Hand-over note after the customer visit

The customer moulds plastic toys and small geared drives for toy shops. It wants a remote control walking toy robot for children of eight and over. The figure has a helmet with a visor that the child lifts by hand, lit eyes and sounds. It walks, glides, turns on the spot and raises each arm. One hand grips, and the other arm fires darts. Volume is 100,000 a year. It sells in the middle of the shelf, so cost matters, but it must not feel cheap.

What they need:
- Standing with arms down, it fits a box insert 400 mm high, 350 mm wide and 160 mm deep. Mass is 1.3 kg at most.
- It glides at 0.15 m/s or more on hard indoor floors, with visible steps when it walks.
- Each arm lifts by at least 80° and stays up without using the battery.
- The gripping hand holds a 20 g toy.
- It carries five of their stock darts: hollow, 4.1 mm outside, 2.1 mm inside, 65 mm long, 2 g. It fires them singly, about one a second, at no more than the 0.08 J of EN 71-1. It must not fire a 3 mm nail or stick put in instead.
- The supply is 3.7 V and rechargeable. Play draws 2.5 W on average and must last one hour. Their stock 5 V micro-USB lead recharges it within four hours.
- It answers their existing infrared remote.
- Children force things. A 20 N push on a hand, along the arm's swing, must break nothing, and forced fingers must survive.
- A child can pick it up with one hand.

Two limits at the works. The tool room will take moving side cores on six moulds at most. Assembly is by hand at benches with screwdrivers and cement; there is no plastic welding.

## Design

I start with a mass budget, because every torque hangs on it: head 50 g, trunk 330 g, each arm 125 g, each leg 235 g. That makes 1.1 kg, with the centre of mass about 150 mm above the floor. All of it is estimated until parts can be weighed.

**Feet that roll, legs that follow**

True walking means standing on one foot. With feet 100 mm apart between centres, their inner edges lie about 11 mm from the middle, so the body would have to sway more than that at every step. That takes extra driven joints and a balance sensor, and gliding and turning would still need wheels. So I put the drive in the feet and let the legs follow.

Each foot has one motor and two 28 mm rubber-tyred wheels. Each thigh and a link behind it, both 49 mm between pins, form a parallelogram that keeps the sole flat. A rocker in the pelvis sends one leg back as the other goes forward, and two springs bring them together. Stops allow ±12°, so a foot moves 2 × 49 × sin 12° = 20 mm. The controller pulses the feet in turn to walk, runs both to glide, and runs them in opposite directions to turn.

Three spur stages of 10 to 38 teeth give 55 to 1. At 8,000 rpm the tyre runs at 146 rpm × π × 28 mm = 0.21 m/s. The motor's 0.75 mN m becomes 0.75 × 55 × 0.73 = 30 N mm, or 2.1 N at each foot. I estimate that swinging the legs against their springs takes 0.7 N. A worm would save two stages, but it would lock the wheels when a child pushes the robot along.

The axle lies 12 mm behind the hips, and a roller at the toe carries the rest. Both feet together could accelerate the robot at 4.3 N / 1.1 kg = 3.9 m/s². The toes lift at about 9.8 × 12/150 = 0.8 m/s². A heel roller 0.4 mm off the floor catches that, but only up to about 2.4 m/s², so the controller takes 0.3 s to bring the motors to full speed: 0.21 / 0.3 = 0.7 m/s².

**One gearbox, four jobs**

Raised level, an arm needs 0.125 kg × 9.8 × 80 mm, plus 0.02 kg × 9.8 × 155 mm for the toy: 0.13 N m. It must also stay up unpowered. Spur gears would need five stages and would run back. A single-start worm with a 5.5° lead gives 38 to 1 at once and holds its load. One more stage makes 144 to 1, and a 60-tooth wheel on the shoulder makes 866 to 1. At 35% efficiency that gives 0.23 N m and 55° a second.

The same box, with a 24-tooth wheel, drives the claw and the dart barrel at 347 to 1. Four identical boxes a robot justify good tools.

A locked worm meets a child badly. A push of 20 N at 150 mm is 3 N m, or 125 N on a tooth of module 0.8 meshing over 4.4 mm: about 120 MPa, which acetal won't take. So the arm wheel is pressed by a 23 N spring onto face teeth with 45° flanks, and slips at about 0.35 N m. Stress in the pinion's teeth, the weaker ones, then stays near 14 MPa. At the current limit the motor could give 0.52 N m, so running into an end stop also only slips the clutch. Pushed past a stop, the arm loads a lug at 18.6 mm radius with 160 N on 3.2 × 2 mm, 25 MPa in ABS.

**Claw and darts**

A crank with 1.7 mm throw moves the fingers through an acetal push rod. The rod is bowed, so it gives way when the fingers meet something. Blocked over the whole stroke it pulls with 4.4 N, which is about 1 N at the fingertips. With friction of 0.3 on two faces that holds 0.6 N, against 0.2 N for the toy. Something thin, met late in the stroke, gets less, or nothing at all. If a child forces the fingers open, they stop inside the palm before the rod overbends.

Five sprung plungers would need five latches. I use one striker and turn the barrel instead: five ramps on its back each push the striker back 6 mm and drop it behind a bore. The spring rises from 5.0 to 8.5 N, so it gives up 6.75 N × 6 mm = 41 mJ. Even if the dart took all of it, that is half the limit; I expect 14 mJ and 3.7 m/s. At the top of a ramp the barrel needs about 0.09 N m, which is all the motor's rated torque gives. The current limit allows 0.21 N m.

A 12 mm pin stands in the middle of each dart seat. A hollow dart slides over it and is struck on its rim. A 3 mm nail stops on the pin, 10 mm beyond the striker's reach.

**Power and wires**

A 0.9 Ah cell holds 3.3 Wh. Each motor bridge limits at 0.74 A, so six stalled motors take 6 × 1.45 W = 8.7 W, about 2.4 A before losses, under a 3 A resettable fuse. Claw and barrel have index switches. Shoulders and feet run by time, which saves sensors and costs accuracy.

The infrared receiver sits between the eyes, behind the face lens. A 3.5 mm hose brings six wires to each forearm, with a collar inside each wall to take a pull. Foot leads run through pelvis, thigh and shin. The supply, motor and signal plugs are of three sizes, so the eyes' lead fits no motor header.

**Making it with straight-pull moulds**

At this volume the shells are injection-moulded ABS, mostly with 2 mm walls, parted so that posts and wells draw in line. In the shells of trunk, head and legs, many edges where cavity and core shut on each other lean 5°. Only the visor, ear caps, hip yoke and worm need side cores: four tools. Gears and wheels are acetal, and so are the foot gearboxes, in which the steel axle turns. Visor, lens and lamp windows are polycarbonate. The axles and the 6 mm hip shaft are headed from steel wire.

Of 73 screws, 68 are the same 2.3 × 8 tapping screw. Trim is cemented and soles snap in.

The arm gearboxes are closed first, then the launcher, claw, arms, legs, head and waist. The pelvis closes round legs and waist. The main board, this lower body, the arms and the head go into the front torso shell, and the rear shell closes over them. Leads to the rear shell have 100 mm or more of slack, so it can lie open beside the robot. The power cover opens only onto the charging socket and its lamp. Changing the cell means opening torso, pelvis and waist, eleven screws besides the cover's. I accept that to keep the cell away from children.

**Against the brief**

- Size, arms down: met. It is about 350 mm high, 317 mm wide over the hoses and 141 mm deep, in a box of 400 × 350 × 160 mm. The hands stand about 11 mm ahead of the toes and will touch a wall first.
- Mass: met on the 1.1 kg estimate, against 1.3 kg.
- Glide: 0.21 m/s where 0.15 m/s is asked, met on paper. The boots clear the floor by 2 mm, so carpet is out. The walking gait is to be tested.
- Turning on the spot: provided for. The feet give 2 × 2.1 N × 50 mm = 0.21 N m; the drag of tyres and toe rollers as they scrub round has to be worked out against that.
- Arm lift: met on paper, 95° forward for the 80° asked, with 0.23 N m against the 0.13 N m needed. The worm holds it.
- 20 g grip: to be tested, thin objects first. For those it stays open: the customer has to name its thinnest toy, and the push rod or the crank's throw must be changed to suit.
- Darts: energy met, 0.041 J at most against 0.08 J. The rate works out at 1.9 a second before the ramps slow it, so the controller pauses at the barrel's index switch to bring it down to about one; to be tested. A 3 mm nail or stick is stopped. Pins cut back for the striker over their whole length would let wire of up to 1.6 mm slip past, so they are cut back only as far as the striker goes. Ahead of that they are round and leave 1.3 mm, where the dart's wall takes 1 mm. Needles and finer wire still pass and can be shot out, as the striker has to reach that wall: the instructions warn against loading anything but the darts, and how hard a needle flies is to be tested. A warning doesn't close this hazard: if needles fly too hard, the striker's nose and the dart seats must change. Loaded darts stand 35 mm out of the tubes.
- One hour: met on paper. 3.3 Wh / 2.5 W = 1.33 h, if the cell gives its full rating. To last the hour when worn to 80% of that, a cell needs 2.5 Wh / 0.8 / 3.7 V = 0.84 Ah. One of 0.7 Ah would then fall 17% short; this one still gives 0.9 × 0.8 × 3.7 / 2.5 = 1.07 h.
- Charging: 0.9 Ah at 0.35 A is 2.6 h before the current tapers; to be tested.
- Infrared remote and micro-USB lead: provided for; range to be tested.
- Visor, eyes and sounds: provided for. The visor lifts by 70° and O-rings in its ears hold it there, which is to be tested.
- 20 N push and forced fingers: to be tested. I have worked out only the clutch, its gear teeth and the arm's stop, not the elbow. That, the key between arm and dome, and the tail that stops the fingers need their sums before release.
- One-hand carrying: provided for by a handle behind the pelvis with 14 mm for a finger. The hold of its screws is to be tested. The robot hangs face down from it.
- Side cores: met, four of six. No welding: met. But worms, pinions, gears and wheels are pressed on, and the hip shaft is pressed in, which screwdrivers and cement can't do: I have to ask the customer for hand presses, and for soldering irons for the leads to motors, lamps and index switches.
- Mid-shelf cost: not costed; parts, tools and labour must be, before tools are ordered. Whether it feels cheap is for the customer to judge on first mouldings. The 73 screws are the labour I would attack first.

design.py (build123d, millimetres) builds the pieces and their assembly, and ends with product, the parts list, where each made piece names the folder of its shop programs. Its other words: bodies: what moves as one, the first standing still; joins: how the copies of a body hold; joints: a tree, each at 0 in the pose drawn; stops: copies that meet at the end of a range; loops: pins that close a linkage; couples: gears, screws, belts and cables; followers: pushed along until they touch; rolls: how it runs on the floor; springs: their two ends; cables: drawn only; order: each copy with the way it comes from, and how far; show: about six seconds of the product at work; along: threaded on before the wire is fixed; yearly: how many are made in a year; spec: the ratings, loads, sizes and flows of such a product; drives: what moves each axis; tools: tool points with their payload. Part 1 of 5:

FILE: design.py
"""ROBOT/03: a remote-control toy robot that walks and glides on wheeled feet, lifts its arms, grips and fires darts."""

import math
from bisect import bisect
from functools import cache
from itertools import accumulate

from build123d import *


# The robot faces +y and its right arm lies at +x. An outline is a list of corners (u, v) or (u, v, radius).
# A view names the u, v and height directions of a moulding; its height runs along the mould's pull.
X, Y, Z = Vector(1, 0, 0), Vector(0, 1, 0), Vector(0, 0, 1)
FRONT, REAR = (X, Z, Y), (X, Z, -Y)
OUTER, INNER = (Y, Z, X), (Y, Z, -X)
UP, DOWN = (X, Y, Z), (X, Y, -Z)

# ---- Mouldings and screws
WALL = 2.0
DRAFT, PIN_DRAFT, LEAD_IN = 1.2, 0.7, 0.3
SHUT_OFF = 5  # the lean of an edge along which cavity and core shut on each other
CORNER_R, ROOT_R = 0.8, 0.5  # inside corners between walls, and the roots of posts and ribs
PLAY = 0.25  # between mouldings that run on each other
CEMENT = 0.05  # bond line under a trim
GATE_MARK = 0.5  # room for what a gate leaves
LINE_W, LINE_DEEP = 0.9, 0.4  # a panel line
SCREW_D, SCREW_LENGTH, SCREW_PITCH, PILOT_D, CLEAR_D = 2.3, 8, 1.035, 1.85, 2.7
WELL_D, WELL_BOSS_D, WELL_FLOOR = 4.9, 7.8, 2.0
BOSS_D, BOSS_SPIGOT = 5.0, 1.2  # a screw boss enters the well opposite and so locates its half
PEG_D = 3.4
HOSE_D = 3.5
HOSE_COLLAR = (6.6, 2.5)  # moulded on each end of a hose, behind the wall
HOSE_END_X, HOSE_END_DEEP = 29.4, 7.9  # in the forearm's side boss, and in the torso's outlet

# ---- Torso. The shells of the trunk are split from one form and share its origin, on the floor
SHOULDER_X, SHOULDER_Z, SHOULDER_TILT = 68.5, 259, 13
# height, half width, depth of the back, depth of the chest, fullness
TORSO_ROWS = [(208, 37.5, 27, 30, 3), (215, 44.5, 38, 39.5, 3.3), (223, 48.5, 45.5, 45.5, 3.8), (240, 49, 51, 49.5, 4), (262, 49, 52, 50.5, 4),
              (275, 50, 52, 48, 3.8), (285, 52, 51.7, 42, 3.5), (298, 55, 51, 25, 3.2), (313, 56, 50, 10, 3)]
TORSO_PLAN = [(37.6, 210.5), (62, 210.5), (62, 288), (54, 299.5, 20), (41, 305.6, 60), (14, 310, 110)]
WAIST_NOTCH = {0: (33.2, 222), -52: (33.2, 223.4), 52: (30.9, 229.5)}  # its upper corner at the parting, the back and the chest
DRUM_PROFILE = [(0, -2), (36, -2), (42.7, 4, 2), (44.7, 29, 3), (40.4, 37), (0, 37)]  # radius, depth from the shoulder ring
DECK_Z = 291.5
DECK = [(22, DECK_Z), (31, 298), (41.5, 298), (47.5, 324), (47.5, 345)]
DECK_AT_CHEST = [(22.5, 281), (31.5, 283), (40.5, 283), (48.5, 324), (48.5, 345)]
COLLAR_ROWS = [(292, 40, 50, 3.2), (315, 40, 49.3, 3.2), (322.5, 37.5, 48.8, 3.2), (327.3, 31, 47.3, 3.2), (329.6, 19, 45, 3), (330.5, 7, 41, 2.6)]
COLLAR_BASE, COLLAR_FRONT, COLLAR_R = 23, 37.4, 75  # it curves round the head
SPEAKER_D, SPEAKER_T, SPEAKER_Z = 28, 4.5, 310
GRILLE_T, GRILLE_SCREW, GRILLE_SEAT = 1.6, (23, 311), 34.9
CHEST_PLATE = {0: (54, 257.5, 275, 280.5), 56: (44, 265.5, 282, 287)}  # x: its face, lower edge, crease, upper edge
CHEST_PLATE_PLAN = [(42, 250), (53.3, 280.5), (48.5, 292)]
CHEST_TRAY = [(27, 276.2), (27, 280.5), (23, 283)]
CHEST_BAND = [(15.9, 253.8), (27, 255), (38, 257.3), (38, 261), (27, 258.7), (15.9, 257.4)]
BEZEL_Z, BEZEL_W, BEZEL_H, BEZEL_FACE = 241, 31, 56, 59
KEY_W, KEY_H, KEY_HOLE_Z = 16.5, 43.5, 239.3
KEY_WINDOW = (20.5, 31, 249)  # width, height and middle of the opening behind the key
BUTTON_Z, BUTTON_TRAVEL, KEY_PLAY = 250, 0.3, 0.3  # the play keeps the key from resting on the button
BACK_PANEL, BACK_PANEL_FACE = [(19.5, 228.5, 5), (26.8, 235, 5), (26.8, 270, 5), (20, 276.6, 5)], 55
BACK_LINES = [[(36, 295.8), (29.5, 295.8), (26.6, 290.8)], [(40.2, 298.8), (40.2, 303.5)]]
BACK_BAND = [(15, 284.8, 100), (29.5, 282.9), (29.5, 288.4), (15, 290.4, 100)]
BAND_T, BAND_SUNK = 1.2, 0.7
BACK_TAB = (9.3, 267.2, 278.5, 57.5)  # half width, lower edge, upper edge, face
DISC_AT, DISC_D, DISC_H, DISC_SEAT = (46.6, 281.5), 32, 5.5, 49.5
CAP_AT, CAP_D, CAP_H, CAP_SEAT = (33.7, 242.2), 10.5, 3.5, 50
SWITCH_Z, SWITCH_WINDOW, SWITCH_TRAVEL = 242.3, (12.8, 7), 2.3
TORSO_SCREWS = [(69, 289, -9, 27), (54.8, 231.5, -9, 27), (25.3, 284.8, -12, 33)]  # x, z, joint (negative: in front of the parting), floor of the pilot hole
TORSO_TIES = [(-90 - SHOULDER_TILT, 5.5), (-90 - SHOULDER_TILT, 5.5), (20, 6.5)]  # direction from upright, and length
HOSE_OUTLET, HOSE_SLANT = (46.2, 213.3), 45
WAIST_PEG = (17, 234)
NECK_W, NECK_DEEP = 11, 9  # half sizes
MAIN_BOARD, MAIN_BOARD_Z, MAIN_BOARD_Y, BOARD_T, BOARD_CORNER = (76, 43), 258.5, 33, 1.6, 3
MAIN_BOARD_HOLES = [(s * 22, v) for s in (-1, 1) for v in (-16, 16)]
MAIN_PLUGS = {"power": (11.5, -14.5, 0), "right shoulder": (-34.5, 8.5, 90), "right hose": (-34.5, -3.5, 90), "right foot": (-15, -17.5, 0), "left shoulder": (34.5, 8.5, 270),
              "left hose": (34.5, -3.5, 90), "left foot": (-7, -17.5, 0), "eyes": (11.5, 18, 0), "speaker": (-28.5, 12.2, 0)}  # place and turn on the board
POWER_PLUGS, EYE_PLUG = {"cell": (-12.5, 9, 0), "lamp": (-2, 10, 0), "charger": (5, 10, 0), "out": (13.5, 9, 0)}, (0, -8)
POWER_BOARD, POWER_BOARD_Z, POWER_BOARD_Y, POWER_BOARD_HOLES = (40, 32), 254, -44, [(-15.5, -11), (15.5, -11)]

# ---- Waist and pelvis
WAIST_ROWS = [(177, 37, 32, 2.6), (200, 38.5, 33, 2.6), (209, 37.3, 32.3, 2.6), (222, 32, 30, 2.6), (238.5, 27.5, 27, 2.6)]
WAIST_PLAN = [(22.3, 178), (26, 191), (45, 200), (45, 238)]
WAIST_LINES = {1: ([(0, 197), (12.5, 197.5), (19.5, 208), (42, 210.5)], [(0, 205.5), (14, 206), (20, 214), (42, 217)]),
               -1: ([(0, 199.5), (16, 199.5), (22, 210), (42, 210.7)], [(0, 205), (13, 205), (19.5, 217), (42, 218.5)])}
WAIST_SCREW = (29.3, 206.6)
WAIST_INSIDE = 2.8  # the inner face, under the outermost plate
COVER, COVER_SEAT, COVER_T, COVER_FLOOR = [(10, 178.7, 3), (12.9, 221.8, 0.5)], 34.5, 2.2, 1.2
COVER_PANEL, COVER_GRIP, COVER_SCREW_Z = [(7.3, 202.3), (9.3, 221)], (6, 189.5, 202), 185
BAY, BAY_FLOOR = (8.3, 190.5, 220.3), (28.2, 30)  # half width, lower and upper wall of the charging bay; the faces of its floor
SOCKET, SOCKET_NOSE, SOCKET_Z, CHARGE_LAMP_Z = (12, 28, 8), (10, 6), 211.5, 198  # a micro-USB B socket moulded on its lead
CELL, CELL_Z, CELL_FLOOR = (32, 25, 13), 196.5, 25.5  # a 132530 pouch with its protection board, built into the waist
CELL_ROOM, CELL_PAD, CELL_PAD_CORNER = (34.4, 15.8), (26, 18, 2), 2  # a foam pad on each broad face lets the cell swell by 1.3 mm
CAPTIVE_SCREW, CAPTIVE_NECK, CAPTIVE_PITCH = (2.5, 8), (1.9, 5), 0.45  # the neck is a groove for a DIN 6799 clip: its diameter and its far side
INSERT, INSERT_MOUTH, CLIP = (3.5, 4), 30.4, (4.5, 0.5)
COVER_TONGUE, COVER_TILT = (6, 1.6, 226), 35  # half width, thickness and top of the tongue behind the torso's edge; the tilt that frees it
BELT_ROWS = [(174, 54.8, 39.5, 2.5), (190, 50.7, 38.7, 2.5), (207, 46.3, 37.5, 2.5)]
BELT_PLAN = [(28, 178.6), (52.6, 186.1, 3.5), (47.9, 204.7, 3.5), (17.3, 194), (15.3, 190)]
PELVIS_ROWS = [(143, 6, 7, 2.2), (144.5, 12.5, 15, 2.4), (148, 21, 25, 2.8), (154, 28.5, 32.5, 3.3), (161, 29.6, 35, 3.5), (184, 29.6, 36, 3.5)]
PELVIS_PLATE = {1: [(13, 152.5), (17.3, 164), (21.3, 164.5), (21.3, 187)], -1: [(16, 155), (18.5, 168), (22.6, 173), (22.6, 183), (19, 187)]}
CROTCH_LINES = [[(-25, 154.2), (-18, 151.3), (-9, 149.5), (9, 149.5), (18, 151.3), (25, 154.2)], [(0, 145), (0, 149.5)]]
PELVIS_PLATE_FACE, PELVIS_STUD, PELVIS_CROSS_Z = 41.5, (15.6, 174.5), 166
BELT_SCREW, PELVIS_SCREW_Z, PELVIS_PEG = (36, 189.7), 163.4, (18.5, 183.5)
HANDLE_X, HANDLE_Z, HANDLE_BAR_Z, HANDLE_Y, HANDLE_D = 15.6, 179, 169, 58.5, 5.8  # 14 mm for a finger behind the bar
HIP_Z, KNEE_Z, LEG_X, FOOT_X, LINK_Y, HIP_SWING = 159, 110, 45, 50, -19, 12
CROSS_ARM_D = 7
TRUNNION_D, HIP_PIN, HIP_PIN_FLOOR = 10, (4, 40), 8.8  # the steel pin in each cross arm, and the x of its inner end
YOKE_W, YOKE_TOP, ROCKER_Z, ROCKER_ARM, ROCKER_BALL, LEAD_Y = 23, 169.5, 171.5, 32, 4, 9.8
HIP_SHAFT, HIP_CHAMFER, HIP_SCREW = (6, 102.8), 0.4, (3, 8, 0.5)  # one steel shaft carries both thighs; the screw in each of its ends
YOKE_CLAMP, YOKE_SCREW_LENGTH, ROCKER_PEG_D = (-3.5, 7), 20, 5  # the faces of the yoke between which the pelvis's middle screw clamps it
CENTRING_SPRING = {"wire": 0.8, "outer": 4.5, "active_coils": 12, "free_length": 20, "fitted_length": 18}  # 6.9 N/mm
CENTRING_AT, TONGUE = (18, -21, 172), 1.8  # its seat on the yoke, and the square tongue that carries it
ROCKER_LEAF = [(2.5, 3), (7, 3.2), (15, 4.6), (27, 6.2), (28.5, 8.4)]  # distance from the ball, width

# ---- Head; its origin lies on the axis of the ears
EAR_Z, HEAD_W = 316, 26.6
HEAD_PROFILE = [(0, 28), (18.6, 28, 8), (33.5, 12.6, 30)]  # radius about the ears, x
HEAD_SCREW = (20.2, 17)
FACE, FACE_T = (20.5, -1, 14), 1.3  # half width, lower and upper edge of the window
EYE_BOARD, EYE_BOARD_Y, EYE_BOARD_Z, EYE_BOARD_HOLES = (41, 26), 16.4, -0.5, [(-13, -6), (13, -6)]
EYE_AT, EYE_PITCH = (13.4, 7.2), (3.4, 2.6)
VISOR_PROFILE, VISOR_W, VISOR_T, VISOR_LIFT = [(0, 31), (22.4, 31, 6), (35.7, 13, 36)], 29.7, 1.6, 70
VISOR_PLAN = [(10.2, -18), (11.6, -23), (24, -21.6, 12), (VISOR_W, -17, 3), (VISOR_W, 45)]
VISOR_SHIELD = [(23.4, -12.5, 9), (23.4, 45)]
EAR_D, EAR_FACE, EAR_CAP_D, EAR_SEAT_D, EAR_PIN_D = 20, 34, 15, 16, 6
VISOR_STOP_R = 7
EAR_CAP_X = VISOR_W + 0.7
EAR_GLAND, EAR_NECK = (9, 12, 33.5), (4, 24.2, 25.6)  # bore, outside and end of the O-ring's gland; the square neck of a cap's pin and its ends

# ---- Gearing; every axis of a gear is its z
FINE, COARSE = 0.5, 0.8  # modules, at 20 degrees
PINION, WHEEL, ARM_WHEEL, WRIST_WHEEL = 10, 38, 60, 24  # teeth
SHIFT, BACKLASH = 0.35, 0.1  # in modules: pinions are shifted out and wheels in, and each is thinned
WHEEL_T, PINION_T, GEAR_PIN = 3, 4, (2, 14)
GEAR_BORE, PINION_BORE = GEAR_PIN[0] + 0.12, 1.94  # a gear runs on its pin, a pinion is pressed on its motor
STAGE = FINE * (PINION + WHEEL) / 2
MOTOR_D, MOTOR_FLATS, MOTOR_LENGTH, MOTOR_SHAFT = 20.1, 15.1, 25, 9.5  # FA-130 pattern
MOTOR_NOSE, MOTOR_TAIL, MOTOR_SHAFT_D, MOTOR_EDGE_R = (6.15, 1.6), (10, 2), 2, 1
MOTOR_TAG = (4, MOTOR_FLATS / 2 + 2.5, -22.5)  # the tip of a solder tag; both stand on one flat of the end cap, with the capacitor between them
SHAFT_SEAT = 7.6  # a worm or pinion is pressed on until the shaft meets the floor of its bore
WORM_R, WORM_LENGTH, WORM_LEAD, WORM_BORE = 2.6, 10, math.pi * FINE, (PINION_BORE, SHAFT_SEAT)
BOX_WALL, BOX_EDGE_R, BOX_TAIL_R = 1.5, 1.8, 2.6
GEAR_RECESS = 1.3
GEAR_GATE = (4.2, 3.4)  # radius and diameter of the pad in the recess that takes the gate, clear of the posts

# ---- Arm gearbox, 144 to 1, for both shoulders, claw and launcher. Origin: on the lid, on the output's axis
IDLER_ANGLE, BOX_SPLIT = -30, -11.7
IDLER_AT = (STAGE * math.cos(math.radians(IDLER_ANGLE)), STAGE * math.sin(math.radians(IDLER_ANGLE)))
WORM_Y = IDLER_AT[1] - FINE * (WHEEL / 2 - SHIFT) - WORM_R
MOTOR_X, WORM_X = 1.1, 3.2
BOX_SCREWS, BOX_POST_TIP, BOX_SCREW_SEAT, BOX_PIN_FLOOR = [(-14.6, 2), (6.7, -25.6)], -11.2, 14.2, 16.9
BOX_OWN_SCREW = (-18.2, -5.3)  # it shuts the gearbox before that is mounted
OUTPUT_WHEEL_Z, OUTPUT_JOURNAL_D, OUTPUT_TIP = -9.4, 10.4, 6.8
ARM_AXIS_ANGLE, WRIST_AXIS_ANGLE = -95, -100.5  # where the driven wheels' axes lie, from the output
ARM_CENTRES, WRIST_CENTRES = COARSE * (PINION + ARM_WHEEL) / 2, COARSE * (PINION + WRIST_WHEEL) / 2

# ---- Shoulder. Origin: on the ring's seat, z outward
RING_D, RING_T, RING_SPIGOT_R, RING_FLOOR, RING_BUSH = 67, 13, 26, 11.3, (3.2, 18)
DOME_R, DOME_CENTRE, DOME_FACET, DOME_FACET_TILT = 22.5, 6.3, 17.5, 18
FRAME_LEGS, FRAME_JOINT, FRAME_FLOOR = [(0, 29.6), (19, -22.7), (-19, -22.7)], 3.85, -17
SHAFT_D, SHAFT_END_D, SHAFT_STEP, SHAFT_END = 14, 10.2, 3, -16.6
CLUTCH_SPRING = {"wire": 1.1, "outer": 16, "active_coils": 2, "free_length": 18.5, "fitted_length": 8}  # 23 N
CLUTCH_TORQUE = 0.35  # N m, at which it slips
CLUTCH_Z, CLUTCH_R, CLUTCH_TEETH, CLUTCH_DEPTH, CLUTCH_PIN_Z, CLUTCH_PIN_CATCH = -9, (7.5, 11.5), 12, 1, -13, 0.9
STOP_LUG_R, STOP_LUG_ANGLE, ARM_KEY = (17, 20.2), 12, (12.5, 3)  # the dome's lug: radii and half angle; the arm's key: reach and half width
ARM_FORWARD, ARM_SWING = 26, (-10, 95)  # the arm's plane as it hangs, and its range from there

# ---- Arms. Upper arm: x outward from the ring's seat. Forearm: x outward, and v down the arm from the elbow
ELBOW, ELBOW_SPLAY, UPPER_ARM_R = (40, -27.4), 18.5, 13.5
UPPER_ARM_BEND = [((38, -1.6), (21.8, -22.4)), ((47.3, -12.3), (24.7, -26.6))]  # outer and inner edge
SPIGOT_R, SPIGOT_END, ELBOW_SCREW, ELBOW_POST = 11.5, 22.4, 4.6, 15
SPIGOT_FLANGE, POST_SLEEVE = (13.3, 1.8, 3.6), (8.35, 11.6)  # radius and faces of the flange behind the forearm's top wall; the sleeve round the post
ARM_WALL = 1.8
FOREARM_TOP = [(0, -3), (12.8, -3), (26, 8, 12), (31.5, 31, 60)]
FOREARM_PROFILE = {1: [*FOREARM_TOP, (30.6, 57, 50), (27.8, 70, 3), (24.3, 74.5), (23.8, 97), (0, 97)],
                   -1: [*FOREARM_TOP, (30.4, 58, 50), (26, 78), (0, 78)]}
FOREARM_END, FOREARM_GROOVE, FOREARM_STEP = {1: 93, -1: 74}, (26.9, 12.5), [(19.5, 3.2), (21.4, 3.35), (21.7, 4.7), (20.8, 4.7)]
FOREARM_SCREWS = {1: [(0, ELBOW_POST, -13.2, 23.5), (20, 82, 1.2, 9), (-20, 82, 1.2, 9)], -1: [(23, 61.3, 1.2, 13), (-23, 61.3, 1.2, 13)]}  # x, v, joint, pilot floor
FOREARM_LINE = {1: [(-15, 15), (-15, 41), (12, 46), (12, 69)], -1: [(-13, 15), (-13, 42), (10, 49), (10, 72)]}
SIDE_BOSS = (43, 20, 34)  # v, diameter, face
LAMP_HOUSING = [([(5, 17), (7.2, 33)], 31.3, 0.2), ([(9, 32), (9.6, 53)], 34, 0), ([(8.8, 52), (10.2, 86.5)], 30.3, -0.14)]  # plan, face at its middle, slope
LAMP_WINDOW, LAMP_STRIPE = [(4.8, 65.5), (7.3, 84)], [(0, 16), (0, 55), (-3, 60.5), (-3, 70.5)]
CLAW_LAMP = (0, 34, 20)  # x, v and the height of its seat
LAUNCHER_LID, BARREL_SHAFT_END, BULKHEAD, BULKHEAD_R, BULKHEAD_FLAT, LAMP_R = 49, 51.8, (57.6, 59.4), 28, 25.5, 21
COLLAR_END, LAUNCHER_COLLAR_R, MUZZLE_R, MUZZLE_END = 107, 20.4, 16.3, 109
BORES, BORE_CIRCLE, BORE_D, TUBE_D, TUBE_END = 5, 8.9, 4.3, 7, 116
PARKED = 16  # degrees past a shot at which the barrel stops; there all five bores can be loaded
DART_SEAT, DART_PIN, SEAT_R = 86.3, (1.9, 12), 9.6  # for hollow darts of 4.1 x 2.1 x 65 and 2 g
DART_LEAF, LEAF_SLIT, LEAF_PIP = (1.6, 91.5, 103.5), 1, 0.5  # width, tip and root; it holds a dart with 0.2 N, ten times its weight
RAMP_FACE, RAMP_R, RAMP_LIFT, RAMP_SPAN = 88, (13.3, 15.6), 6, (18, 68)
STRIKER_SPRING = {"wire": 0.6, "outer": 6, "active_coils": 14, "free_length": 28.5, "fitted_length": 20}  # it gives up 41 mJ, and a dart gets 14 mJ, 3.7 m/s
STRIKER_R, STRIKER_SLEEVE, STRIKER_BLADE, STRIKER_NOSE = 13, (8.4, 69.4, 81.2), (-1.7, 0.3), (9.85, 12.6)
GUIDE_DRAFT = 0.6  # the striker's sleeve and its guide widen forward alike, so that the sleeve is led at both ends
BARREL_INDEX, CLAW_INDEX_PRESS = (-128.5, 1.2), 0.5  # angle of the barrel's switch and how far a ramp presses it; the same for the claw's, at the crank's dead centres
CLAW_LID, CLAW_BOX_AT, CRANK_THROW, ROD_LEVEL = 5, (9.5, 48.5), 1.7, (9.6, 12.2)
WRIST_R, WRIST_NECK_R, WRIST_FACE = 28.2, 21, 84
WRIST_KEY = (2, 21.3)  # x and height of the ribs that keep the wrist ring from turning
PALM_W, PALM_SCREW, PALM_JOINT = 15, (5, 91.5), -3
HAND_WALL = 1.6
PALM = [(-7.5, 84.4), (19.5, 84.4), (22, 98, 12), (19.5, 109, 5), (12, 115, 3), (3.8, 110.8), (-2.2, 101, 15), (-7.5, 94)]
KNUCKLE, FINGER_LEVER, FINGER_W, FINGER_SCREW, FINGER_JOINT = (13, 107), (5.3, 103.8), 13, (2.8, 125), (10.9, 119.8)
FINGERS = [(18.3, 101.7, 5.2), (18.3, 110, 5), (12.5, 127.3, 4), (3.5, 130.6), (-11.6, 131.3), (-12.3, 126.5), (-2.5, 120.4), (4.5, 118), (7.7, 110), (7.7, 101.7, 5.2)]
FINGER_SWING, FINGER_TAIL = (-18, 12), (14, 2.9)  # shut and open; the length and end width of the tail that stops the fingers inside the palm
THUMB_PIVOT, THUMB_TIP, THUMB_W, THUMB_SWING = (-13.3, 90.5), (-16.3, 105.5), 7, 15
THUMB_LUG, THUMB_LUG_R, THUMB_PIN_D = 3, 3.4, 3.2
THUMB_RING, THUMB_GLAND = (3, 1.2), (5.2, 0.7)  # the O-ring that brakes the thumb's pin, and its seat in each half of the lug
ROD_X, ROD_W, ROD_EYE_D = 12.1, 1.8, 11  # where the push rod passes the wrist, its width, and its eye on the crank

# ---- Legs. Thigh: origin on the floor under its seam
# height, half depth, width outside the seam, width inside it, fullness
THIGH_ROWS = [(110, 27, 24.5, 26, 3.2), (131, 27, 20.8, 26, 3.2), (150, 26.8, 16, 26, 3.2), (163, 25.5, 13.4, 25, 3.2), (172, 21, 11.6, 23, 3.1),
              (176.5, 13.5, 8.8, 19, 3), (178, 6, 5.5, 15, 2.8)]
THIGH_PLAN = [(-35, 118.6), (-10.3, 118.6), (0, 128.5, 13.2), (14, 114.3), (35, 113.6), (35, 190), (-35, 190)]
THIGH_STEP, THIGH_TONGUE = [(14.4, 146.3, WALL / 2), (40, 135.5), (40, 195), (14.4, 195)], (11.3, 13.6)
THIGH_BEVEL, THIGH_CORNER = [(112.5, 2.6), (118.5, -1.2)], [(14, 118.4), (30, 124.2), (30, 105), (14, 105)]  # height and inset, in front; the corners cut off behind
THIGH_SCREWS, THIGH_JOINT = [(-8.5, 136), (8.5, 136)], -9  # under the pad
THIGH_PAD, THIGH_PAD_FACE, THIGH_PAD_SLOPE = [(10, 124.5), (17, 130), (17, 166.5), (11, 171.5)], 23.3, -0.2
LINK_X, LINK_EYES = -1, ((9, 10), (10, 15))  # diameter and width, at hip and knee
KNEE_D, KNEE_GAP, KNEE_FACE, SHIN_TOP = 25, 14, 27.7, 106
KNEE_PIN, LINK_PIN = (3, 50), (3, 24)
# height, heel side, toe side, width outside the foot's middle, width inside it, fullness, seam
SHIN_ROWS = [(19, -40, 24, 28, 28, 2.6, 0), (34, -42.5, 29, 31, 30, 2.6, 0), (48, -41, 33, 33.2, 30.8, 2.6, 0), (58, -38.5, 33.5, 33.5, 31.3, 2.7, 0),
             (65, -35.5, 32.5, 31.7, 30.8, 2.8, 0), (80, -28.5, 27.5, 22, 29.4, 3, -5), (88, -26.3, 26, 19.6, 29, 3.2, -5), (SHIN_TOP, -26, 25.5, 19.3, 29, 3.2, -5)]
SHIN_SEAM, SHIN_LINES = [(0, -10), (0, 67), (-5, 78), (-5, 140)], (64.5, 80)
SHIN_ARCHES = [[(0, 60.5), (10, 59.5, 12), (18, 43, 30), (21, 25)], [(0, 50), (9, 49.3, 9), (14, 38, 15), (16, 25)], [(0, 40.5), (9.5, 40, 9), (14.5, 25)]]
# length, foot of the arch, top of the arch, half width, fullness
FOOT_ROWS = [(-50.3, -17, 17, 8, 2.3), (-48.3, -23, 25, 17.5, 2.3), (-44.6, -30, 34, 26.5, 2.3), (-37, -34, 38.5, 33.5, 2.3), (-22, -35, 40, 38, 2.3), (2, -32, 46, 38.3, 2.3),
             (30, -24, 52.5, 39, 2.3), (43, -21, 44, 38, 2.3), (54, -18, 35, 33.5, 2.3), (62.5, -14, 26, 24.5, 2.3), (66.7, -11, 19, 15, 2.3), (68, -9, 15, 7, 2.3)]
SOLE_Z, SOLE_PLAN = 2, [(0, -46.2), (7, -45.4), (24, -30), (24, 45), (7, 62.6), (0, 63.4)]
ANKLE, ANKLE_D, ANKLE_FACE = (-1, 38), 36, {1: 39, -1: 36.5}
HEEL_TRIM = [(13, 18.6, 20), (21, 13.6, 8), (41, 12.4), (41, 24), (31, 20.5, 6), (24.5, 22.5, 8), (14, 35.5, 16)]
INSTEP_TRIM, TRIM_T = [(16, 36.3, 30), (32.5, 40.5), (32.5, 44), (16, 45.5, 30)], 1.1
TOE_PANEL, TOE_SIDE_PANEL = [(-3, 3.4), (25.5, 3.6), (16.5, 14.5), (-3, 15)], [(24, 3.4), (48, 3.4, 1), (48, 15.5), (54, 20, 3), (46, 26, 4), (28, 26)]
TOE_TOP_PANEL, DISC_LINES = [(-3, 46), (10.4, 46), (6.8, 55), (-3, 55)], (33, 106)
SHIN_SCREWS = [(-7, 90, 0, 15), (9, 66, -11, 28)]  # y, z, joint, pilot floor
ROLLERS, ROLLER_D, ROLLER_W = [(-36, 10.4), (53, 10)], 20, 5  # the heel's roller only stops a fall backward

# ---- Foot drive, 55 to 1. Origin: on the axle, in the middle of the gearbox
AXLE_Y, FOOT_BOX_X, FOOT_BOX_ROOM, MOTOR_SLEEVE = -12, -4, 6, 11.5
FOOT_TRAIN_ANGLES, FOOT_GEAR_Z = (25, 50, 125), (5.4, 1.6, -5.2)  # from the axle to each next shaft; outer faces of first, second and axle gear
FOOT_BOX_SCREWS, FOOT_BOX_MOUNTS, MOUNT_D, MOUNT_FLOOR = [(-6.5, 13.5), (26.3, 29.5)], [(24, 3.5), (-4.5, 22)], 4.2, 12.5
AXLE, AXLE_CHAMFER, TYRE_D, HUB_D, WHEEL_W, WHEEL_X = (3, 39), 0.4, 28, 22, 7, 13.5
AXLE_COLLAR, GEAR_SEAT, AXLE_PRESS = (5, 0.8), (3.6, 2.6), 0.06  # diameter and length of the gear's stop and of its seat
SOLE_BARBS, SOLE_BARB = (AXLE_Y, 22), (5, 0.7)  # their y; length and catch

# ---- Bought parts
SCREW_HEAD, FLANGE_D = (4.4, 1.9), 7.5
THRUST_WASHER, VISOR_RING = (10.5, 20, 2), (6, 1.8)  # ISO 7089 M10; O-ring
LAMP_D, LAMP_H, LAMP_LEADS, LAMP_PITCH, CHARGE_LAMP = 5, 8.6, 4, 2.5, (3, 5.2)
INDEX_BODY, INDEX_PLUNGER, INDEX_GUIDE, INDEX_TRAVEL, INDEX_TAG = (5.8, 7), (2, 6), 4.2, 2.5, (1.5, 2.5)  # a detector switch: it closes after 0.5 mm
BUTTON_BODY, BUTTON_D, BUTTON_H = (6, 6, 3.5), 3.5, 5
PLUG_H, SMALL_PLUG_H, SUPPLY_PLUG_H, SUPPLY_PLUG_PITCH = 6, 4.5, 11, 3.96  # JST PH, JST ZH and JST VH headers
SWITCH_BODY, SWITCH_KNOB, SWITCH_PITCH, SWITCH_HOLE = (12.7, 6.6, 6.4), (3.9, 3), 4.7, 1.6  # SS12D10


# ======== Drawing aids


def tan(degrees):
    return math.tan(math.radians(degrees))


def polar(radius, degrees, about=(0, 0)):
    return about[0] + radius * math.cos(math.radians(degrees)), about[1] + radius * math.sin(math.radians(degrees))


def spot(view, u, v, h=0):
    return view[0] * u + view[1] * v + view[2] * h


def both(half):
    """A symmetric outline from its right half."""
    return [*half, *flipped([c for c in reversed(half) if c[0]])]


def flipped(corners):
    return [(-c[0], *c[1:]) for c in corners]


def oblong(u0, u1, v0, v1, radius=0):
    return [(u0, v0, radius), (u1, v0, radius), (u1, v1, radius), (u0, v1, radius)]


def shrunk(corners, inset):
    """The outline with every side moved inward by inset."""
    points = [Vector(*c[:2]) for c in corners]
    sides = [(b - a).normalized() for a, b in zip(points, points[1:] + points[:1])]
    hand = math.copysign(1, sum(a.cross(b).Z for a, b in zip(points, points[1:] + points[:1])))
    out = []
    for k, corner in enumerate(corners):
        before, after = sides[k - 1], sides[k]
        point = points[k] + Z.cross(before + after) * (hand * inset / (1 + before.dot(after)))
        convex = math.copysign(1, hand * before.cross(after).Z)
        out.append((point.X, point.Y, max(corner[2] - convex * inset, 0.3) if corner[2:] and corner[2] else 0))
    return out


def stripe(line, width):
    """The outline of a strip along an open line."""
    points = [Vector(*p) for p in line]
    ways = [(b - a).normalized() for a, b in zip(points, points[1:])]
    steps = [Z.cross(a + b) * (width / 2 / (1 + a.dot(b))) for a, b in zip(ways[:1] + ways, ways + ways[-1:])]
    return [(p.X, p.Y) for p in [*(p + s for p, s in zip(points, steps)), *(p - s for p, s in zip(points[::-1], steps[::-1]))]]


def wrapped(circles):
    """The outline of a band stretched round circles (u, v, radius), which are listed anticlockwise."""
    normals = [math.atan2(b[1] - a[1], b[0] - a[0]) - math.acos((a[2] - b[2]) / math.dist(a[:2], b[:2])) for a, b in zip(circles, circles[1:] + circles[:1])]
    corners = []
    for k, (u, v, radius) in enumerate(circles):
        turn = math.degrees(normals[k] - normals[k - 1]) % 360
        parts = 1 if turn < 150 else 2
        for share in (0.5,) if parts == 1 else (0.25, 0.75):
            corners.append((*polar(radius / math.cos(math.radians(turn / 2 / parts)), math.degrees(normals[k - 1]) + turn * share, (u, v)), radius))
    return corners


def outline(view, corners, h=0, slope=0):
    """The closed wire of an outline at height h; slope tilts its plane along v."""
    points = [Vector(*c[:2]) for c in corners]
    lift = lambda p: spot(view, p.X, p.Y, h + slope * p.Y)
    bends = []
    for k, corner in enumerate(corners):
        here, radius = points[k], corner[2] if corner[2:] else 0
        back, on = (points[k - 1] - here).normalized(), (points[(k + 1) % len(points)] - here).normalized()
        half = math.acos(max(-1, min(1, back.dot(on)))) / 2
        reach = radius / math.tan(half)
        bends.append((here + back * reach, here + (back + on).normalized() * (radius / math.sin(half) - radius), here + on * reach) if radius else (here,))
    edges = []
    for bend, following in zip(bends, bends[1:] + bends[:1]):
        if len(bend) == 3:
            edges.append(Edge.make_three_point_arc(*map(lift, bend)))
        if (following[0] - bend[-1]).length > 1e-6:
            edges.append(Edge.make_line(lift(bend[-1]), lift(following[0])))
    return Wire(edges)


def tiers(view, corners, levels, slope=0):
    """A solid through one outline at several levels (height, inset)."""
    return Solid.make_loft([outline(view, shrunk(corners, inset), h, slope) for h, inset in levels], ruled=True)


def block(view, corners, h0, h1, inset=0, draft=DRAFT):
    """A drafted prism: it has its size at h0 and narrows toward h1 (widens, with a negative draft)."""
    return tiers(view, corners, [(h0, inset), (h1, inset + abs(h1 - h0) * tan(draft))])


def rod(start, end, d, draft=0):
    """A round pin that is d across at its start and widens by draft toward its end."""
    way = Vector(end) - Vector(start)
    plane = Plane(start, z_dir=way)
    if draft:
        return Solid.make_cone(d / 2, d / 2 + way.length * tan(draft), way.length, plane)
    return Solid.make_cylinder(d / 2, way.length, plane)


def peg(view, u, v, d, tip, root, draft=PIN_DRAFT):
    return rod(spot(view, u, v, tip), spot(view, u, v, root), d, draft)


def press_peg(view, u, v, d, tip, root, draft=PIN_DRAFT):
    """A peg with a lead-in at its tip."""
    plain = peg(view, u, v, d, tip, root, draft)
    return plain.chamfer(LEAD_IN, None, plain.faces().sort_by_distance(spot(view, u, v, tip))[0].edges())


def rooted_peg(view, u, v, d, tip, root, draft=PIN_DRAFT, radius=ROOT_R):
    """A peg whose root is rounded into the face that it stands on."""
    foot, sunk = d / 2 + abs(root - tip) * tan(draft), root + math.copysign(0.5, root - tip)
    return turned([(0, tip), (d / 2, tip), (foot, root, radius), (foot + radius + 0.1, root), (foot + radius + 0.1, sunk), (0, sunk)], view[2], view[0], spot(view, u, v))


def turned(profile, axis=Z, seam=X, at=(0, 0, 0), inset=0):
    """A body of revolution from corners (radius, place along the axis); those at radius 0 stay on the axis."""
    corners = [(c[0] if was[0] else 0, *c[1:]) for was, c in zip(profile, shrunk(profile, inset))]
    return Solid.revolve(Face(outline((seam, axis, seam.cross(axis)), corners)), 360, Axis((0, 0, 0), axis)).translate(at)


def level_edges(solid, view, h):
    """The edges that lie flat at height h."""
    return [edge for edge in solid.edges() if all(abs((edge @ t).dot(view[2]) - h) < 1e-3 for t in (0, 0.3, 0.6, 1))]


def eased(solid, view, h, radius=CORNER_R):
    """The solid with its edges at height h rounded."""
    return solid.fillet(radius, level_edges(solid, view, h))


def inside_corners(solid):
    """The edges at which two faces meet in a sharp hollow corner."""
    faces = {}
    for face in solid.faces():
        for edge in face.edges():
            faces.setdefault(edge, []).append(face)
    normals = {edge: [face.normal_at(edge @ 0.5) for face in pair] for edge, pair in faces.items() if len(pair) == 2}
    return [edge for edge, (a, b) in normals.items() if a.get_angle(b) > 40 and solid.is_inside(edge @ 0.5 + (a - b) * 0.04 + (a + b) * 0.01)]


def rooted(feature, floor, radius=ROOT_R):
    """A post or rib on its floor, with its root rounded."""
    whole = floor.fuse(feature)
    return whole.fillet(radius, new_edges(floor, feature, combined=whole))


def cut_round(room, standing, radius=ROOT_R, chosen=lambda edge: True):
    """A room less what stands in it, with the corners between the two rounded."""
    rest = room.cut(standing).solid()
    return rest.fillet(radius, new_edges(room, standing, combined=rest).filter_by(chosen))


def behind(view, h=0):
    """All that lies behind the parting plane of a half shell."""
    return block(view, oblong(-400, 400, -400, 400), h, h - 120, draft=0)


def tray_room(view, plan, mouth, floor, wall, standing):
    """The room in a tray. Its corner along the floor is rounded, and so are the roots of the posts and ribs that stand in it."""
    room = eased(block(view, plan, mouth, floor, wall, PIN_DRAFT), view, floor)
    for feature in standing:
        room = room.cut(rooted(feature, behind((*view[:2], -view[2]), -floor)))
    return room


def section(view, a, b, base, high, n, lean=Vector()):
    """Half a section from rim point a over its crown to rim point b. n: 2 an ellipse, 3 full, 6 nearly square."""
    start, end = spot(view, *a, base), spot(view, *b, base)
    middle, half, across = (start + end) / 2, (end - start).length / 2, (end - start).normalized()
    rise = (view[2] + lean) * (high - base)
    slant = min(tan(DRAFT) * (high - base), 0.5 * half)
    full = (2 ** (-1 / n) - 0.5) / 0.375
    poles = [(-1, 0), (-1, full), (-full, 1), (full, 1), (1, full), (1, 0)]
    curve = Edge.make_bspline([middle + across * (u * (half - slant * h)) + rise * h for u, h in poles], [0, 0, 0, 0, 0.5, 0.5, 1, 1, 1, 1], 3)
    return Wire([curve, Edge.make_line(end, start)])


def spaced(rows, count):
    """Rows at even steps, on curves that pass through the given ones without overshoot."""
    steps = [math.hypot(b[0] - a[0], max(abs(q - p) for p, q in zip(a[1:4], b[1:4]))) for a, b in zip(rows, rows[1:])]
    rates = [[(q - p) / h for p, q in zip(a, b)] for a, b, h in zip(rows, rows[1:], steps)]
    slopes = [rates[0], *([2 * p * q / (p + q) if p * q > 0 else 0 for p, q in zip(a, b)] for a, b in zip(rates, rates[1:])), rates[-1]]
    starts, out = [0, *accumulate(steps)], []
    for i in range(count):
        k = min(bisect(starts, s := i * starts[-1] / (count - 1)) - 1, len(steps) - 1)
        t, h = (s - starts[k]) / steps[k], steps[k]
        out.append([(1 + 2 * t) * (1 - t) ** 2 * a + t * (1 - t) ** 2 * h * p + t * t * (3 - 2 * t) * b + t * t * (t - 1) * h * q
                    for a, b, p, q in zip(rows[k], rows[k + 1], slopes[k], slopes[k + 1])])
    return out


def hull(view, rows, wall=0, closed=(False, False), count=16):
    """A smooth half body lofted along v through rows (v, u0, u1, crown, n, parting), less a wall (plus, if negative).
    It reaches a little past its parting, and past each open end by half the wall's thickness."""
    fine = spaced([(*row, 0)[:6] for row in rows], 240)
    if wall:
        sign, reach = math.copysign(1, wall), abs(wall)
        v0 = rows[0][0] + (wall if closed[0] else -wall / 2)
        v1 = rows[-1][0] - (wall if closed[1] else -wall / 2)
        moved = []
        for k in range(40):
            v = v0 + (v1 - v0) * (1 - math.cos(k * math.pi / 39)) / 2
            near = [(r, math.sqrt(max(reach**2 - (r[0] - v) ** 2, 0))) for r in fine if abs(r[0] - v) <= reach + 1e-6] or [(min(fine, key=lambda r: abs(r[0] - v)), reach)]
            sizes = [way * sign * min(way * sign * r[i] - gap for r, gap in near) for i, way in ((1, -1), (2, 1), (3, 1))]
            moved.append([v, *sizes, *min(fine, key=lambda r: abs(r[0] - v))[4:]])
        fine = moved
    rows, past = spaced(fine, count), 0.8 + 0.2 * wall
    return Solid.make_loft([section(view, (u0, v), (u1, v), base - past, crown, n, view[1] * (tan(DRAFT) * (1 - 2 * k / (count - 1))))
                            for k, (v, u0, u1, crown, n, base) in enumerate(rows)])


def well_boss(view, u, v, joint, root=60):
    """The tube that a screw goes down; joint is the height at which it meets the boss of the other half."""
    return peg(view, u, v, WELL_BOSS_D, joint - BOSS_SPIGOT, root)


def stub(view, u, v, root=1):
    """Stock for a post that reaches across the parting."""
    return peg(view, u, v, WELL_BOSS_D + 1.6, -25, root, 0)


def tie(view, u, v, toward, length=7):
    """The web that joins a boss to the wall beside it."""
    return block(view, stripe([(u, v), polar(length, toward, (u, v))], 3.6), BOSS_SPIGOT + 0.1, 60, draft=-PIN_DRAFT)


def well(view, u, v, joint):
    return [peg(view, u, v, WELL_D, joint + WELL_FLOOR, 62), peg(view, u, v, CLEAR_D, joint - 1, joint + 3, 0),
            peg(view, u, v, BOSS_D + 0.2, joint, joint - 2, 4)]


def boss(view, u, v, tip, root=60):
    return peg(view, u, v, BOSS_D, tip, root)


def pilot(view, u, v, mouth, floor):
    """The cored hole in which a tapping screw cuts its thread."""
    return peg(view, u, v, PILOT_D + 0.08, mouth + math.copysign(0.3, mouth - floor), floor, -PIN_DRAFT)


def panel_line(view, line, low, floor):
    """The groove along a line, from height low outward, down to the body floor that lies just under the skin."""
    return block(view, stripe(line, LINE_W), low, 60, draft=0).cut(floor)


def mirrored(part):
    return part.mirror(Plane.YZ)


def pin_hole(view, u, v, d, mouth, floor):
    """A cored hole that is d across at its floor."""
    return peg(view, u, v, d, floor, mouth + math.copysign(0.3, mouth - floor), 0 if abs(mouth - floor) < 3 else PIN_DRAFT)


# ======== Torso


def facing(side):
    return FRONT if side > 0 else REAR


def shoulder_axis(hand):
    """The middle of the shoulder ring's seat, and the way out along the shoulder's axis."""
    out, down = polar(1, -SHOULDER_TILT)
    return Vector(hand * SHOULDER_X, 0, SHOULDER_Z), Vector(hand * out, 0, down)


def shoulder_view(hand, side):
    """u outward along the shoulder's axis and v up across it, for shapes that are then moved to the ring's seat."""
    out = shoulder_axis(hand)[1]
    return out, out.cross(Y) * hand, Y * side


@cache
def torso_hull(side, wall=0):
    return hull(facing(side), [(z, -w, w, chest if side > 0 else back, n) for z, w, back, chest, n in TORSO_ROWS], wall)


@cache
def waist_hull(side, wall=0):
    return hull(facing(side), [(z, -w, w, deep, n) for z, w, deep, n in WAIST_ROWS], wall, count=10)


@cache
def collar_hull(wall=0):
    return hull(REAR, [(z, -w, w, deep, n, COLLAR_BASE) for z, w, deep, n in COLLAR_ROWS], wall, (False, True), 18)


def collar_front(back=0):
    """The room round the head, in front of the collar."""
    return rod((0, COLLAR_R - COLLAR_FRONT, 280), (0, COLLAR_R - COLLAR_FRONT, 350), 2 * (COLLAR_R + back))


def deck(side, wall=0):
    """The hollow between the shoulders in which the head stands. Its rear half is formed by the core, as the collar hides it."""
    level = lambda corners, h, inset: outline(facing(side), shrunk(both(corners), inset), h)
    if side > 0:
        return Solid.make_loft([level(DECK, -3, -wall), level(DECK, 15, -wall - 0.4), level(DECK_AT_CHEST, 56, -wall)], ruled=True)
    return block(REAR, both(DECK), -3, 60, -0.9 * wall, -PIN_DRAFT if wall else PIN_DRAFT)


def torso_plan(side, wall=0):
    """The body's outline from ahead: arched over the shoulders and notched for the waist."""
    levels = [outline(facing(side), shrunk(both([WAIST_NOTCH[y], *TORSO_PLAN]), wall + h * tan(0.8)), h) for y, h in ((0, -3), (52 * side, 56))]
    return Solid.make_loft(levels, ruled=True)


def drum(hand, side, wall=0):
    seat, out = shoulder_axis(hand)
    end = block(shoulder_view(hand, side), oblong(-60, 0, -60, 60), -3, 50, wall, 0.8).translate(seat)
    return turned(DRUM_PROFILE, -out, Y * -side, seat, wall) & end


def chest_plate(wall=0):
    levels = []
    for x in (-56, 0, 56):
        face, low, crease, top = CHEST_PLATE[abs(x)]
        corners = [(18, low - 3.5), (face - 1.2, low), (face, low + 1.4), (face - 1.5, crease), (face - 6.5, top), (18, top + 2)]
        levels.append(outline(OUTER, shrunk(corners, wall), x))
    return Solid.make_loft(levels) & block(FRONT, both(CHEST_PLATE_PLAN), 10, 60, wall - 0.7)


@cache
def torso_form(side, wall=0):
    """One half of the torso as a solid, or the room inside it."""
    view, plan = facing(side), torso_plan(side, wall)
    bodies = [drum(hand, side, wall) for hand in (1, -1)]
    if side > 0:
        bodies.append(chest_plate(wall))
    else:
        bodies.append(tiers(view, both(BACK_PANEL), [(35, wall - 0.5), (BACK_PANEL_FACE - 3.4 - wall / 2, wall), (BACK_PANEL_FACE - wall, 3.4 + wall / 2)]))
        for hand in (1, -1):
            bodies.append(peg(view, hand * DISC_AT[0], DISC_AT[1], DISC_D + 2.4 - 2 * wall, DISC_SEAT - wall, 20, DRAFT))
            bodies.append(peg(view, hand * CAP_AT[0], CAP_AT[1], CAP_D + 2.4 - 2 * wall, CAP_SEAT - wall, 36, 3))
    form = (torso_hull(side, wall) & plan).fuse(*bodies)
    return form.cut(deck(side, wall)) if wall or side > 0 else form


def torso_openings(side):
    """The ways in for arms, waist, neck and hoses."""
    view = facing(side)
    cuts = [waist_hull(side, -0.3), block(view, oblong(-NECK_W, NECK_W, DECK_Z - 5, DECK_Z + 3), NECK_DEEP + 0.2, -2, -0.15, -SHUT_OFF)]
    for hand in (1, -1):
        seat, out = shoulder_axis(hand)
        cuts.append(rod(seat + out, seat - out * 2.9, 2 * RING_SPIGOT_R + 0.3))
        for v, y in FRAME_LEGS:
            if y * side > 0:
                cuts.append(block(shoulder_view(hand, side), oblong(-2.9, 1, v - 2.7, v + 2.7), abs(y) + 2.8, 12, draft=-SHUT_OFF).translate(seat))
        mouth, way = hose_outlet(hand)
        cuts.append(rod(mouth + way, mouth - way * 9, HOSE_D + 0.3))
    return cuts


def hose_outlet(hand):
    out, down = polar(1, -HOSE_SLANT)
    return Vector(hand * HOSE_OUTLET[0], 0, HOSE_OUTLET[1]), Vector(hand * out, 0, down)


def hose_nipples():
    return [rod(mouth, mouth - way * 4, 8.4, 12) for mouth, way in map(hose_outlet, (1, -1))]


def collar_fins(side):
    """A stepped fin under each hose's collar, so that the hose can't be pushed in."""
    back, r = HOSE_END_DEEP + 0.3, HOSE_COLLAR[0] / 2 + 0.25
    strip = lambda mouth, way, end, width: stripe([(p.X, p.Z) for p in (mouth, mouth - way * end)], width)
    return [block(facing(side), strip(*outlet, back + 1.8, 1.3), 2.2, 45, draft=-PIN_DRAFT).cut(block(facing(side), strip(*outlet, back, 4), r, 0, draft=0))
            for outlet in map(hose_outlet, (1, -1))]


def waist_pegs(side, at, tip, below, outward=-0.8):
    """Two pegs that enter the waist, each braced by a web as far as the waist's wall."""
    view, (x, z) = facing(side), at
    webs = [block(view, oblong(hand * (x + outward - 0.6), hand * (x + outward + 0.6), z - below, z + 2.2), tip, 58, draft=-PIN_DRAFT).cut(waist_hull(side, -0.4)) for hand in (1, -1)]
    return [*webs, *(peg(view, hand * x, z, PEG_D, tip, 58) for hand in (1, -1))]


def stadium(width, height, v):
    return oblong(-width / 2, width / 2, v - height / 2, v + height / 2, width / 2)


def band_seat(side, corners):
    return block(facing(side), corners, 30, 60, -0.1, 0).cut(torso_hull(side, BAND_SUNK + CEMENT))


def band(side, corners):
    return (block(facing(side), corners, 30, 60, draft=0) & torso_hull(side, BAND_SUNK - BAND_T)).cut(torso_hull(side, BAND_SUNK))

def make_torso_front():
    screws = [(hand * x, z, -joint, floor) for x, z, joint, floor in TORSO_SCREWS for hand in (1, -1)]
    posts = [(x, MAIN_BOARD_Z + v) for x, v in MAIN_BOARD_HOLES]
    board_face = MAIN_BOARD_Y + BOARD_T
    with BuildPart() as shell:
        add([torso_form(1), *hose_nipples()])
        standing = [*(boss(FRONT, x, z, tip) for x, z, tip, _ in screws), *(boss(FRONT, x, z, board_face) for x, z in posts)]
        add(torso_form(1, WALL).fuse(behind(FRONT), *torso_openings(1)).cut(*standing, *collar_fins(1), *waist_pegs(1, WAIST_PEG, 19.5, 10)), mode=Mode.SUBTRACT)
        add([pilot(FRONT, x, z, tip, floor) for x, z, tip, floor in screws], mode=Mode.SUBTRACT)
        add([pilot(FRONT, x, z, board_face, 46) for x, z in posts], mode=Mode.SUBTRACT)
        add([band_seat(1, CHEST_BAND), band_seat(1, flipped(CHEST_BAND))], mode=Mode.SUBTRACT)
        add(block(FRONT, both(CHEST_TRAY), 47.5, 60, draft=-DRAFT).cut(chest_plate(0.8)), mode=Mode.SUBTRACT)
        add(block(FRONT, stadium(*KEY_WINDOW), 42, 60, draft=-SHUT_OFF), mode=Mode.SUBTRACT)
    return shell.part


def make_torso_rear():
    screws = [(hand * x, z, joint) for x, z, joint, _ in TORSO_SCREWS for hand in (1, -1)]
    posts = [(x, POWER_BOARD_Z + v, -POWER_BOARD_Y, 53) for x, v in POWER_BOARD_HOLES]
    posts += [(hand * GRILLE_SCREW[0], GRILLE_SCREW[1], GRILLE_SEAT + GRILLE_T, 44.5) for hand in (1, -1)]
    width, height = SWITCH_WINDOW
    with BuildPart() as shell:
        add([torso_form(-1), collar_hull(), *hose_nipples(), *(stub(REAR, x, z) for x, z, _ in screws)])
        hood = collar_hull(WALL).fuse(torso_hull(-1, WALL) & torso_plan(-1, WALL)) & deck(-1)
        hood = hood.fuse(collar_front() & block(REAR, both(DECK), -3, 45, -0.15, SHUT_OFF))  # the deck's upper edges lean in toward the collar
        standing = [*(well_boss(REAR, *screw) for screw in screws), *(boss(REAR, x, z, tip) for x, z, tip, _ in posts)]
        standing += [tie(REAR, hand * x, z, 90 + hand * toward, length) for (x, z, _, _), (toward, length) in zip(TORSO_SCREWS, TORSO_TIES) for hand in (1, -1)]
        standing += [block(REAR, oblong(x - 0.7, x + 0.7, SPEAKER_Z - 5, SPEAKER_Z + 5), speaker_face() + SPEAKER_T, 52, draft=-DRAFT) for x in (-5, 5)]
        add(torso_form(-1, WALL).fuse(behind(REAR), *torso_openings(-1), hood).cut(*standing, *collar_fins(-1), *waist_pegs(-1, WAIST_PEG, 19.5, 10)), mode=Mode.SUBTRACT)
        half, thick, top = COVER_TONGUE
        add(block(REAR, oblong(-half - 0.4, half + 0.4, COVER[1][1], top + 1), COVER_SEAT + thick + 0.3, 25, draft=-SHUT_OFF), mode=Mode.SUBTRACT)  # for the cover's tongue
        add(block(REAR, oblong(-2.8, 2.8, DECK_Z - 4, DECK_Z + 2), 45, 5, draft=-PIN_DRAFT), mode=Mode.SUBTRACT)  # for the speaker's leads, and the mark of the grille's gate
        add([hole for screw in screws for hole in well(REAR, *screw)], mode=Mode.SUBTRACT)
        add([pilot(REAR, *post) for post in posts], mode=Mode.SUBTRACT)
        add(band_seat(-1, both(BACK_BAND)), mode=Mode.SUBTRACT)
        add([panel_line(REAR, run, 35, torso_hull(-1, LINE_DEEP)) for line in BACK_LINES for run in (line, flipped(line))], mode=Mode.SUBTRACT)
        add(block(REAR, oblong(-width / 2, width / 2, SWITCH_Z - height / 2, SWITCH_Z + height / 2, 1.5), 50, 57, draft=0), mode=Mode.SUBTRACT)
        sockets = [(hand * x, z) for x, z in (DISC_AT, CAP_AT) for hand in (1, -1)] + [(hand * 4.5, BACK_TAB[1] + 3.6) for hand in (1, -1)]
        add([peg(REAR, x, z, PEG_D + 0.1, 44, 57, 0) for x, z in sockets], mode=Mode.SUBTRACT)
    return shell.part


def speaker_face():
    return COLLAR_FRONT + GRILLE_T + 0.4


def make_collar_grille():
    with BuildPart() as grille:
        add(collar_hull(WALL + 0.25) & collar_front(GRILLE_T) & block(REAR, both(DECK), -3, 60, 0.3, PIN_DRAFT))
        add([peg(REAR, hand * GRILLE_SCREW[0], GRILLE_SCREW[1], 7, GRILLE_SEAT + GRILLE_T, 32, DRAFT) for hand in (1, -1)])
        add(peg(REAR, 0, SPEAKER_Z, SPEAKER_D + 2.8, speaker_face() + 1.5, 35, DRAFT))
        add([collar_front(), peg(REAR, 0, SPEAKER_Z, SPEAKER_D + 0.3, speaker_face(), 45, 0)], mode=Mode.SUBTRACT)
        for k in range(-2, 3):
            half = math.sqrt(11.5**2 - (4 * k) ** 2)
            add(block(REAR, oblong(-half, half, SPEAKER_Z + 4 * k - 0.9, SPEAKER_Z + 4 * k + 0.9, 0.9), 41, 33, draft=-DRAFT), mode=Mode.SUBTRACT)
        for hand in (1, -1):
            add([peg(REAR, hand * GRILLE_SCREW[0], GRILLE_SCREW[1], d, h0, h1, 0) for d, h0, h1 in ((CLEAR_D, 30, 38), (WELL_D, 30, GRILLE_SEAT))], mode=Mode.SUBTRACT)
    return grille.part


def make_back_band():
    x, z, joint, _ = TORSO_SCREWS[2]
    with BuildPart() as trim:
        add(band(-1, both(BACK_BAND)))
        add([well(REAR, hand * x, z, joint)[0] for hand in (1, -1)], mode=Mode.SUBTRACT)
    return trim.part


@cache
def make_chest_band_right():
    with BuildPart() as trim:
        add(band(1, CHEST_BAND))
        add(chest_plate(-0.1), mode=Mode.SUBTRACT)
    return trim.part


def make_chest_band_left():
    return mirrored(make_chest_band_right())


def make_back_tab():
    half, low, top, face = BACK_TAB
    with BuildPart() as tab:
        for wall, mode in ((0, Mode.ADD), (1.4, Mode.SUBTRACT)):
            profile = [(48 - 2 * wall, low), (face, low + 0.3), (face, top - 4), (face - 3, top - 0.3), (48 - 2 * wall, top)]
            add(block((-Y, Z, X), profile, -12, 12, wall, 0) & block(REAR, oblong(-half, half, 260, 285), 44, 60, wall - 0.2), mode=mode)
        add(torso_form(-1), mode=Mode.SUBTRACT)
        add([peg(REAR, hand * 4.5, low + 3.6, PEG_D - 0.05, 52.5, face - 0.7) for hand in (1, -1)])
    return tab.part


def make_back_disc():
    r = DISC_D / 2
    with BuildPart() as disc:
        add(turned([(0, 0), (r, 0), (r - 0.1, 2.3, 1), (r - 3, DISC_H, 1), (0, DISC_H)]))
        add(turned([(0, -1), (r - 1.7, -1), (r - 1.8, 1.7), (r - 3.8, DISC_H - 2.4), (0, DISC_H - 2.4)]), mode=Mode.SUBTRACT)
        add(peg(UP, 0, 0, PEG_D - 0.05, -3, DISC_H - 2))
        with BuildSketch(Plane.XY.offset(DISC_H - 1)):
            Rectangle(DISC_D + 2, 5.4)
        extrude(amount=2, taper=-12, mode=Mode.SUBTRACT)
    return disc.part


def make_back_cap():
    r = CAP_D / 2
    with BuildPart() as cap:
        add(turned([(0, -3), (PEG_D / 2 - 0.03, -3), (PEG_D / 2 + 0.03, 1.8), (r - 1.4, 1.8), (r - 1.3, 0), (r, 0), (r - 0.1, CAP_H - 1), (r - 1.1, CAP_H), (0, CAP_H)]))
    return cap.part


def make_chest_bezel():
    plan = stadium(BEZEL_W, BEZEL_H, BEZEL_Z)
    with BuildPart() as bezel:
        add(tiers(FRONT, plan, [(34.5, -0.4), (BEZEL_FACE - 2.6, 0), (BEZEL_FACE - 0.6, 1.2), (BEZEL_FACE, 3)]))
        add(tiers(FRONT, plan, [(33, 1.3), (BEZEL_FACE - 3.4, 1.8), (BEZEL_FACE - 2.4, 3)]), mode=Mode.SUBTRACT)
        add(tiers(FRONT, stadium(KEY_W, KEY_H, BEZEL_Z), [(50, -PLAY), (BEZEL_FACE - 1.2, -PLAY), (BEZEL_FACE + 0.1, -2.4)]), mode=Mode.SUBTRACT)
        add(torso_form(1), mode=Mode.SUBTRACT)
    return bezel.part


def make_chest_key():
    plan, seat = stadium(KEY_W, KEY_H, BEZEL_Z), BEZEL_FACE - 2.4
    with BuildPart() as key:
        add(tiers(FRONT, plan, [(seat - 1.4, -1.6), (seat, -1.5)]))
        add(tiers(FRONT, plan, [(seat - 0.5, 0), (BEZEL_FACE + 0.2, 0.1), (BEZEL_FACE + 1.2, 1.4)]))
        add(tiers(FRONT, plan, [(seat - 2, 1.5), (BEZEL_FACE - 0.6, 1.8)]), mode=Mode.SUBTRACT)
        add(peg(FRONT, 0, BUTTON_Z, PEG_D, MAIN_BOARD_Y + BOARD_T + BUTTON_H + KEY_PLAY, BEZEL_FACE))
        add(peg(FRONT, 0, KEY_HOLE_Z, 2.5, 55, 62, 0), mode=Mode.SUBTRACT)
    return key.part


# ======== Waist and pelvis


def waist_shell(side, room, pads=()):
    """An open half tube in three overlapping plates, with the holes by which torso and pelvis hold it."""
    view, plan = facing(side), block(facing(side), both(WAIST_PLAN), -3, 45, draft=0.8)
    plates = [waist_hull(side, sunk) & block(view, both([*line, (42, 245)]), -3, 45, draft=0.8) for sunk, line in zip((0.65, 0), WAIST_LINES[side])]
    form = waist_hull(side, 1.3).fuse(*plates) & plan
    shell = (form.fuse(*pads) if pads else form).cut(room)
    return shell.cut(*(peg(view, hand * x, z, PEG_D + 0.35, 15, 40, 0) for x, z in (WAIST_PEG, PELVIS_PEG) for hand in (1, -1)))
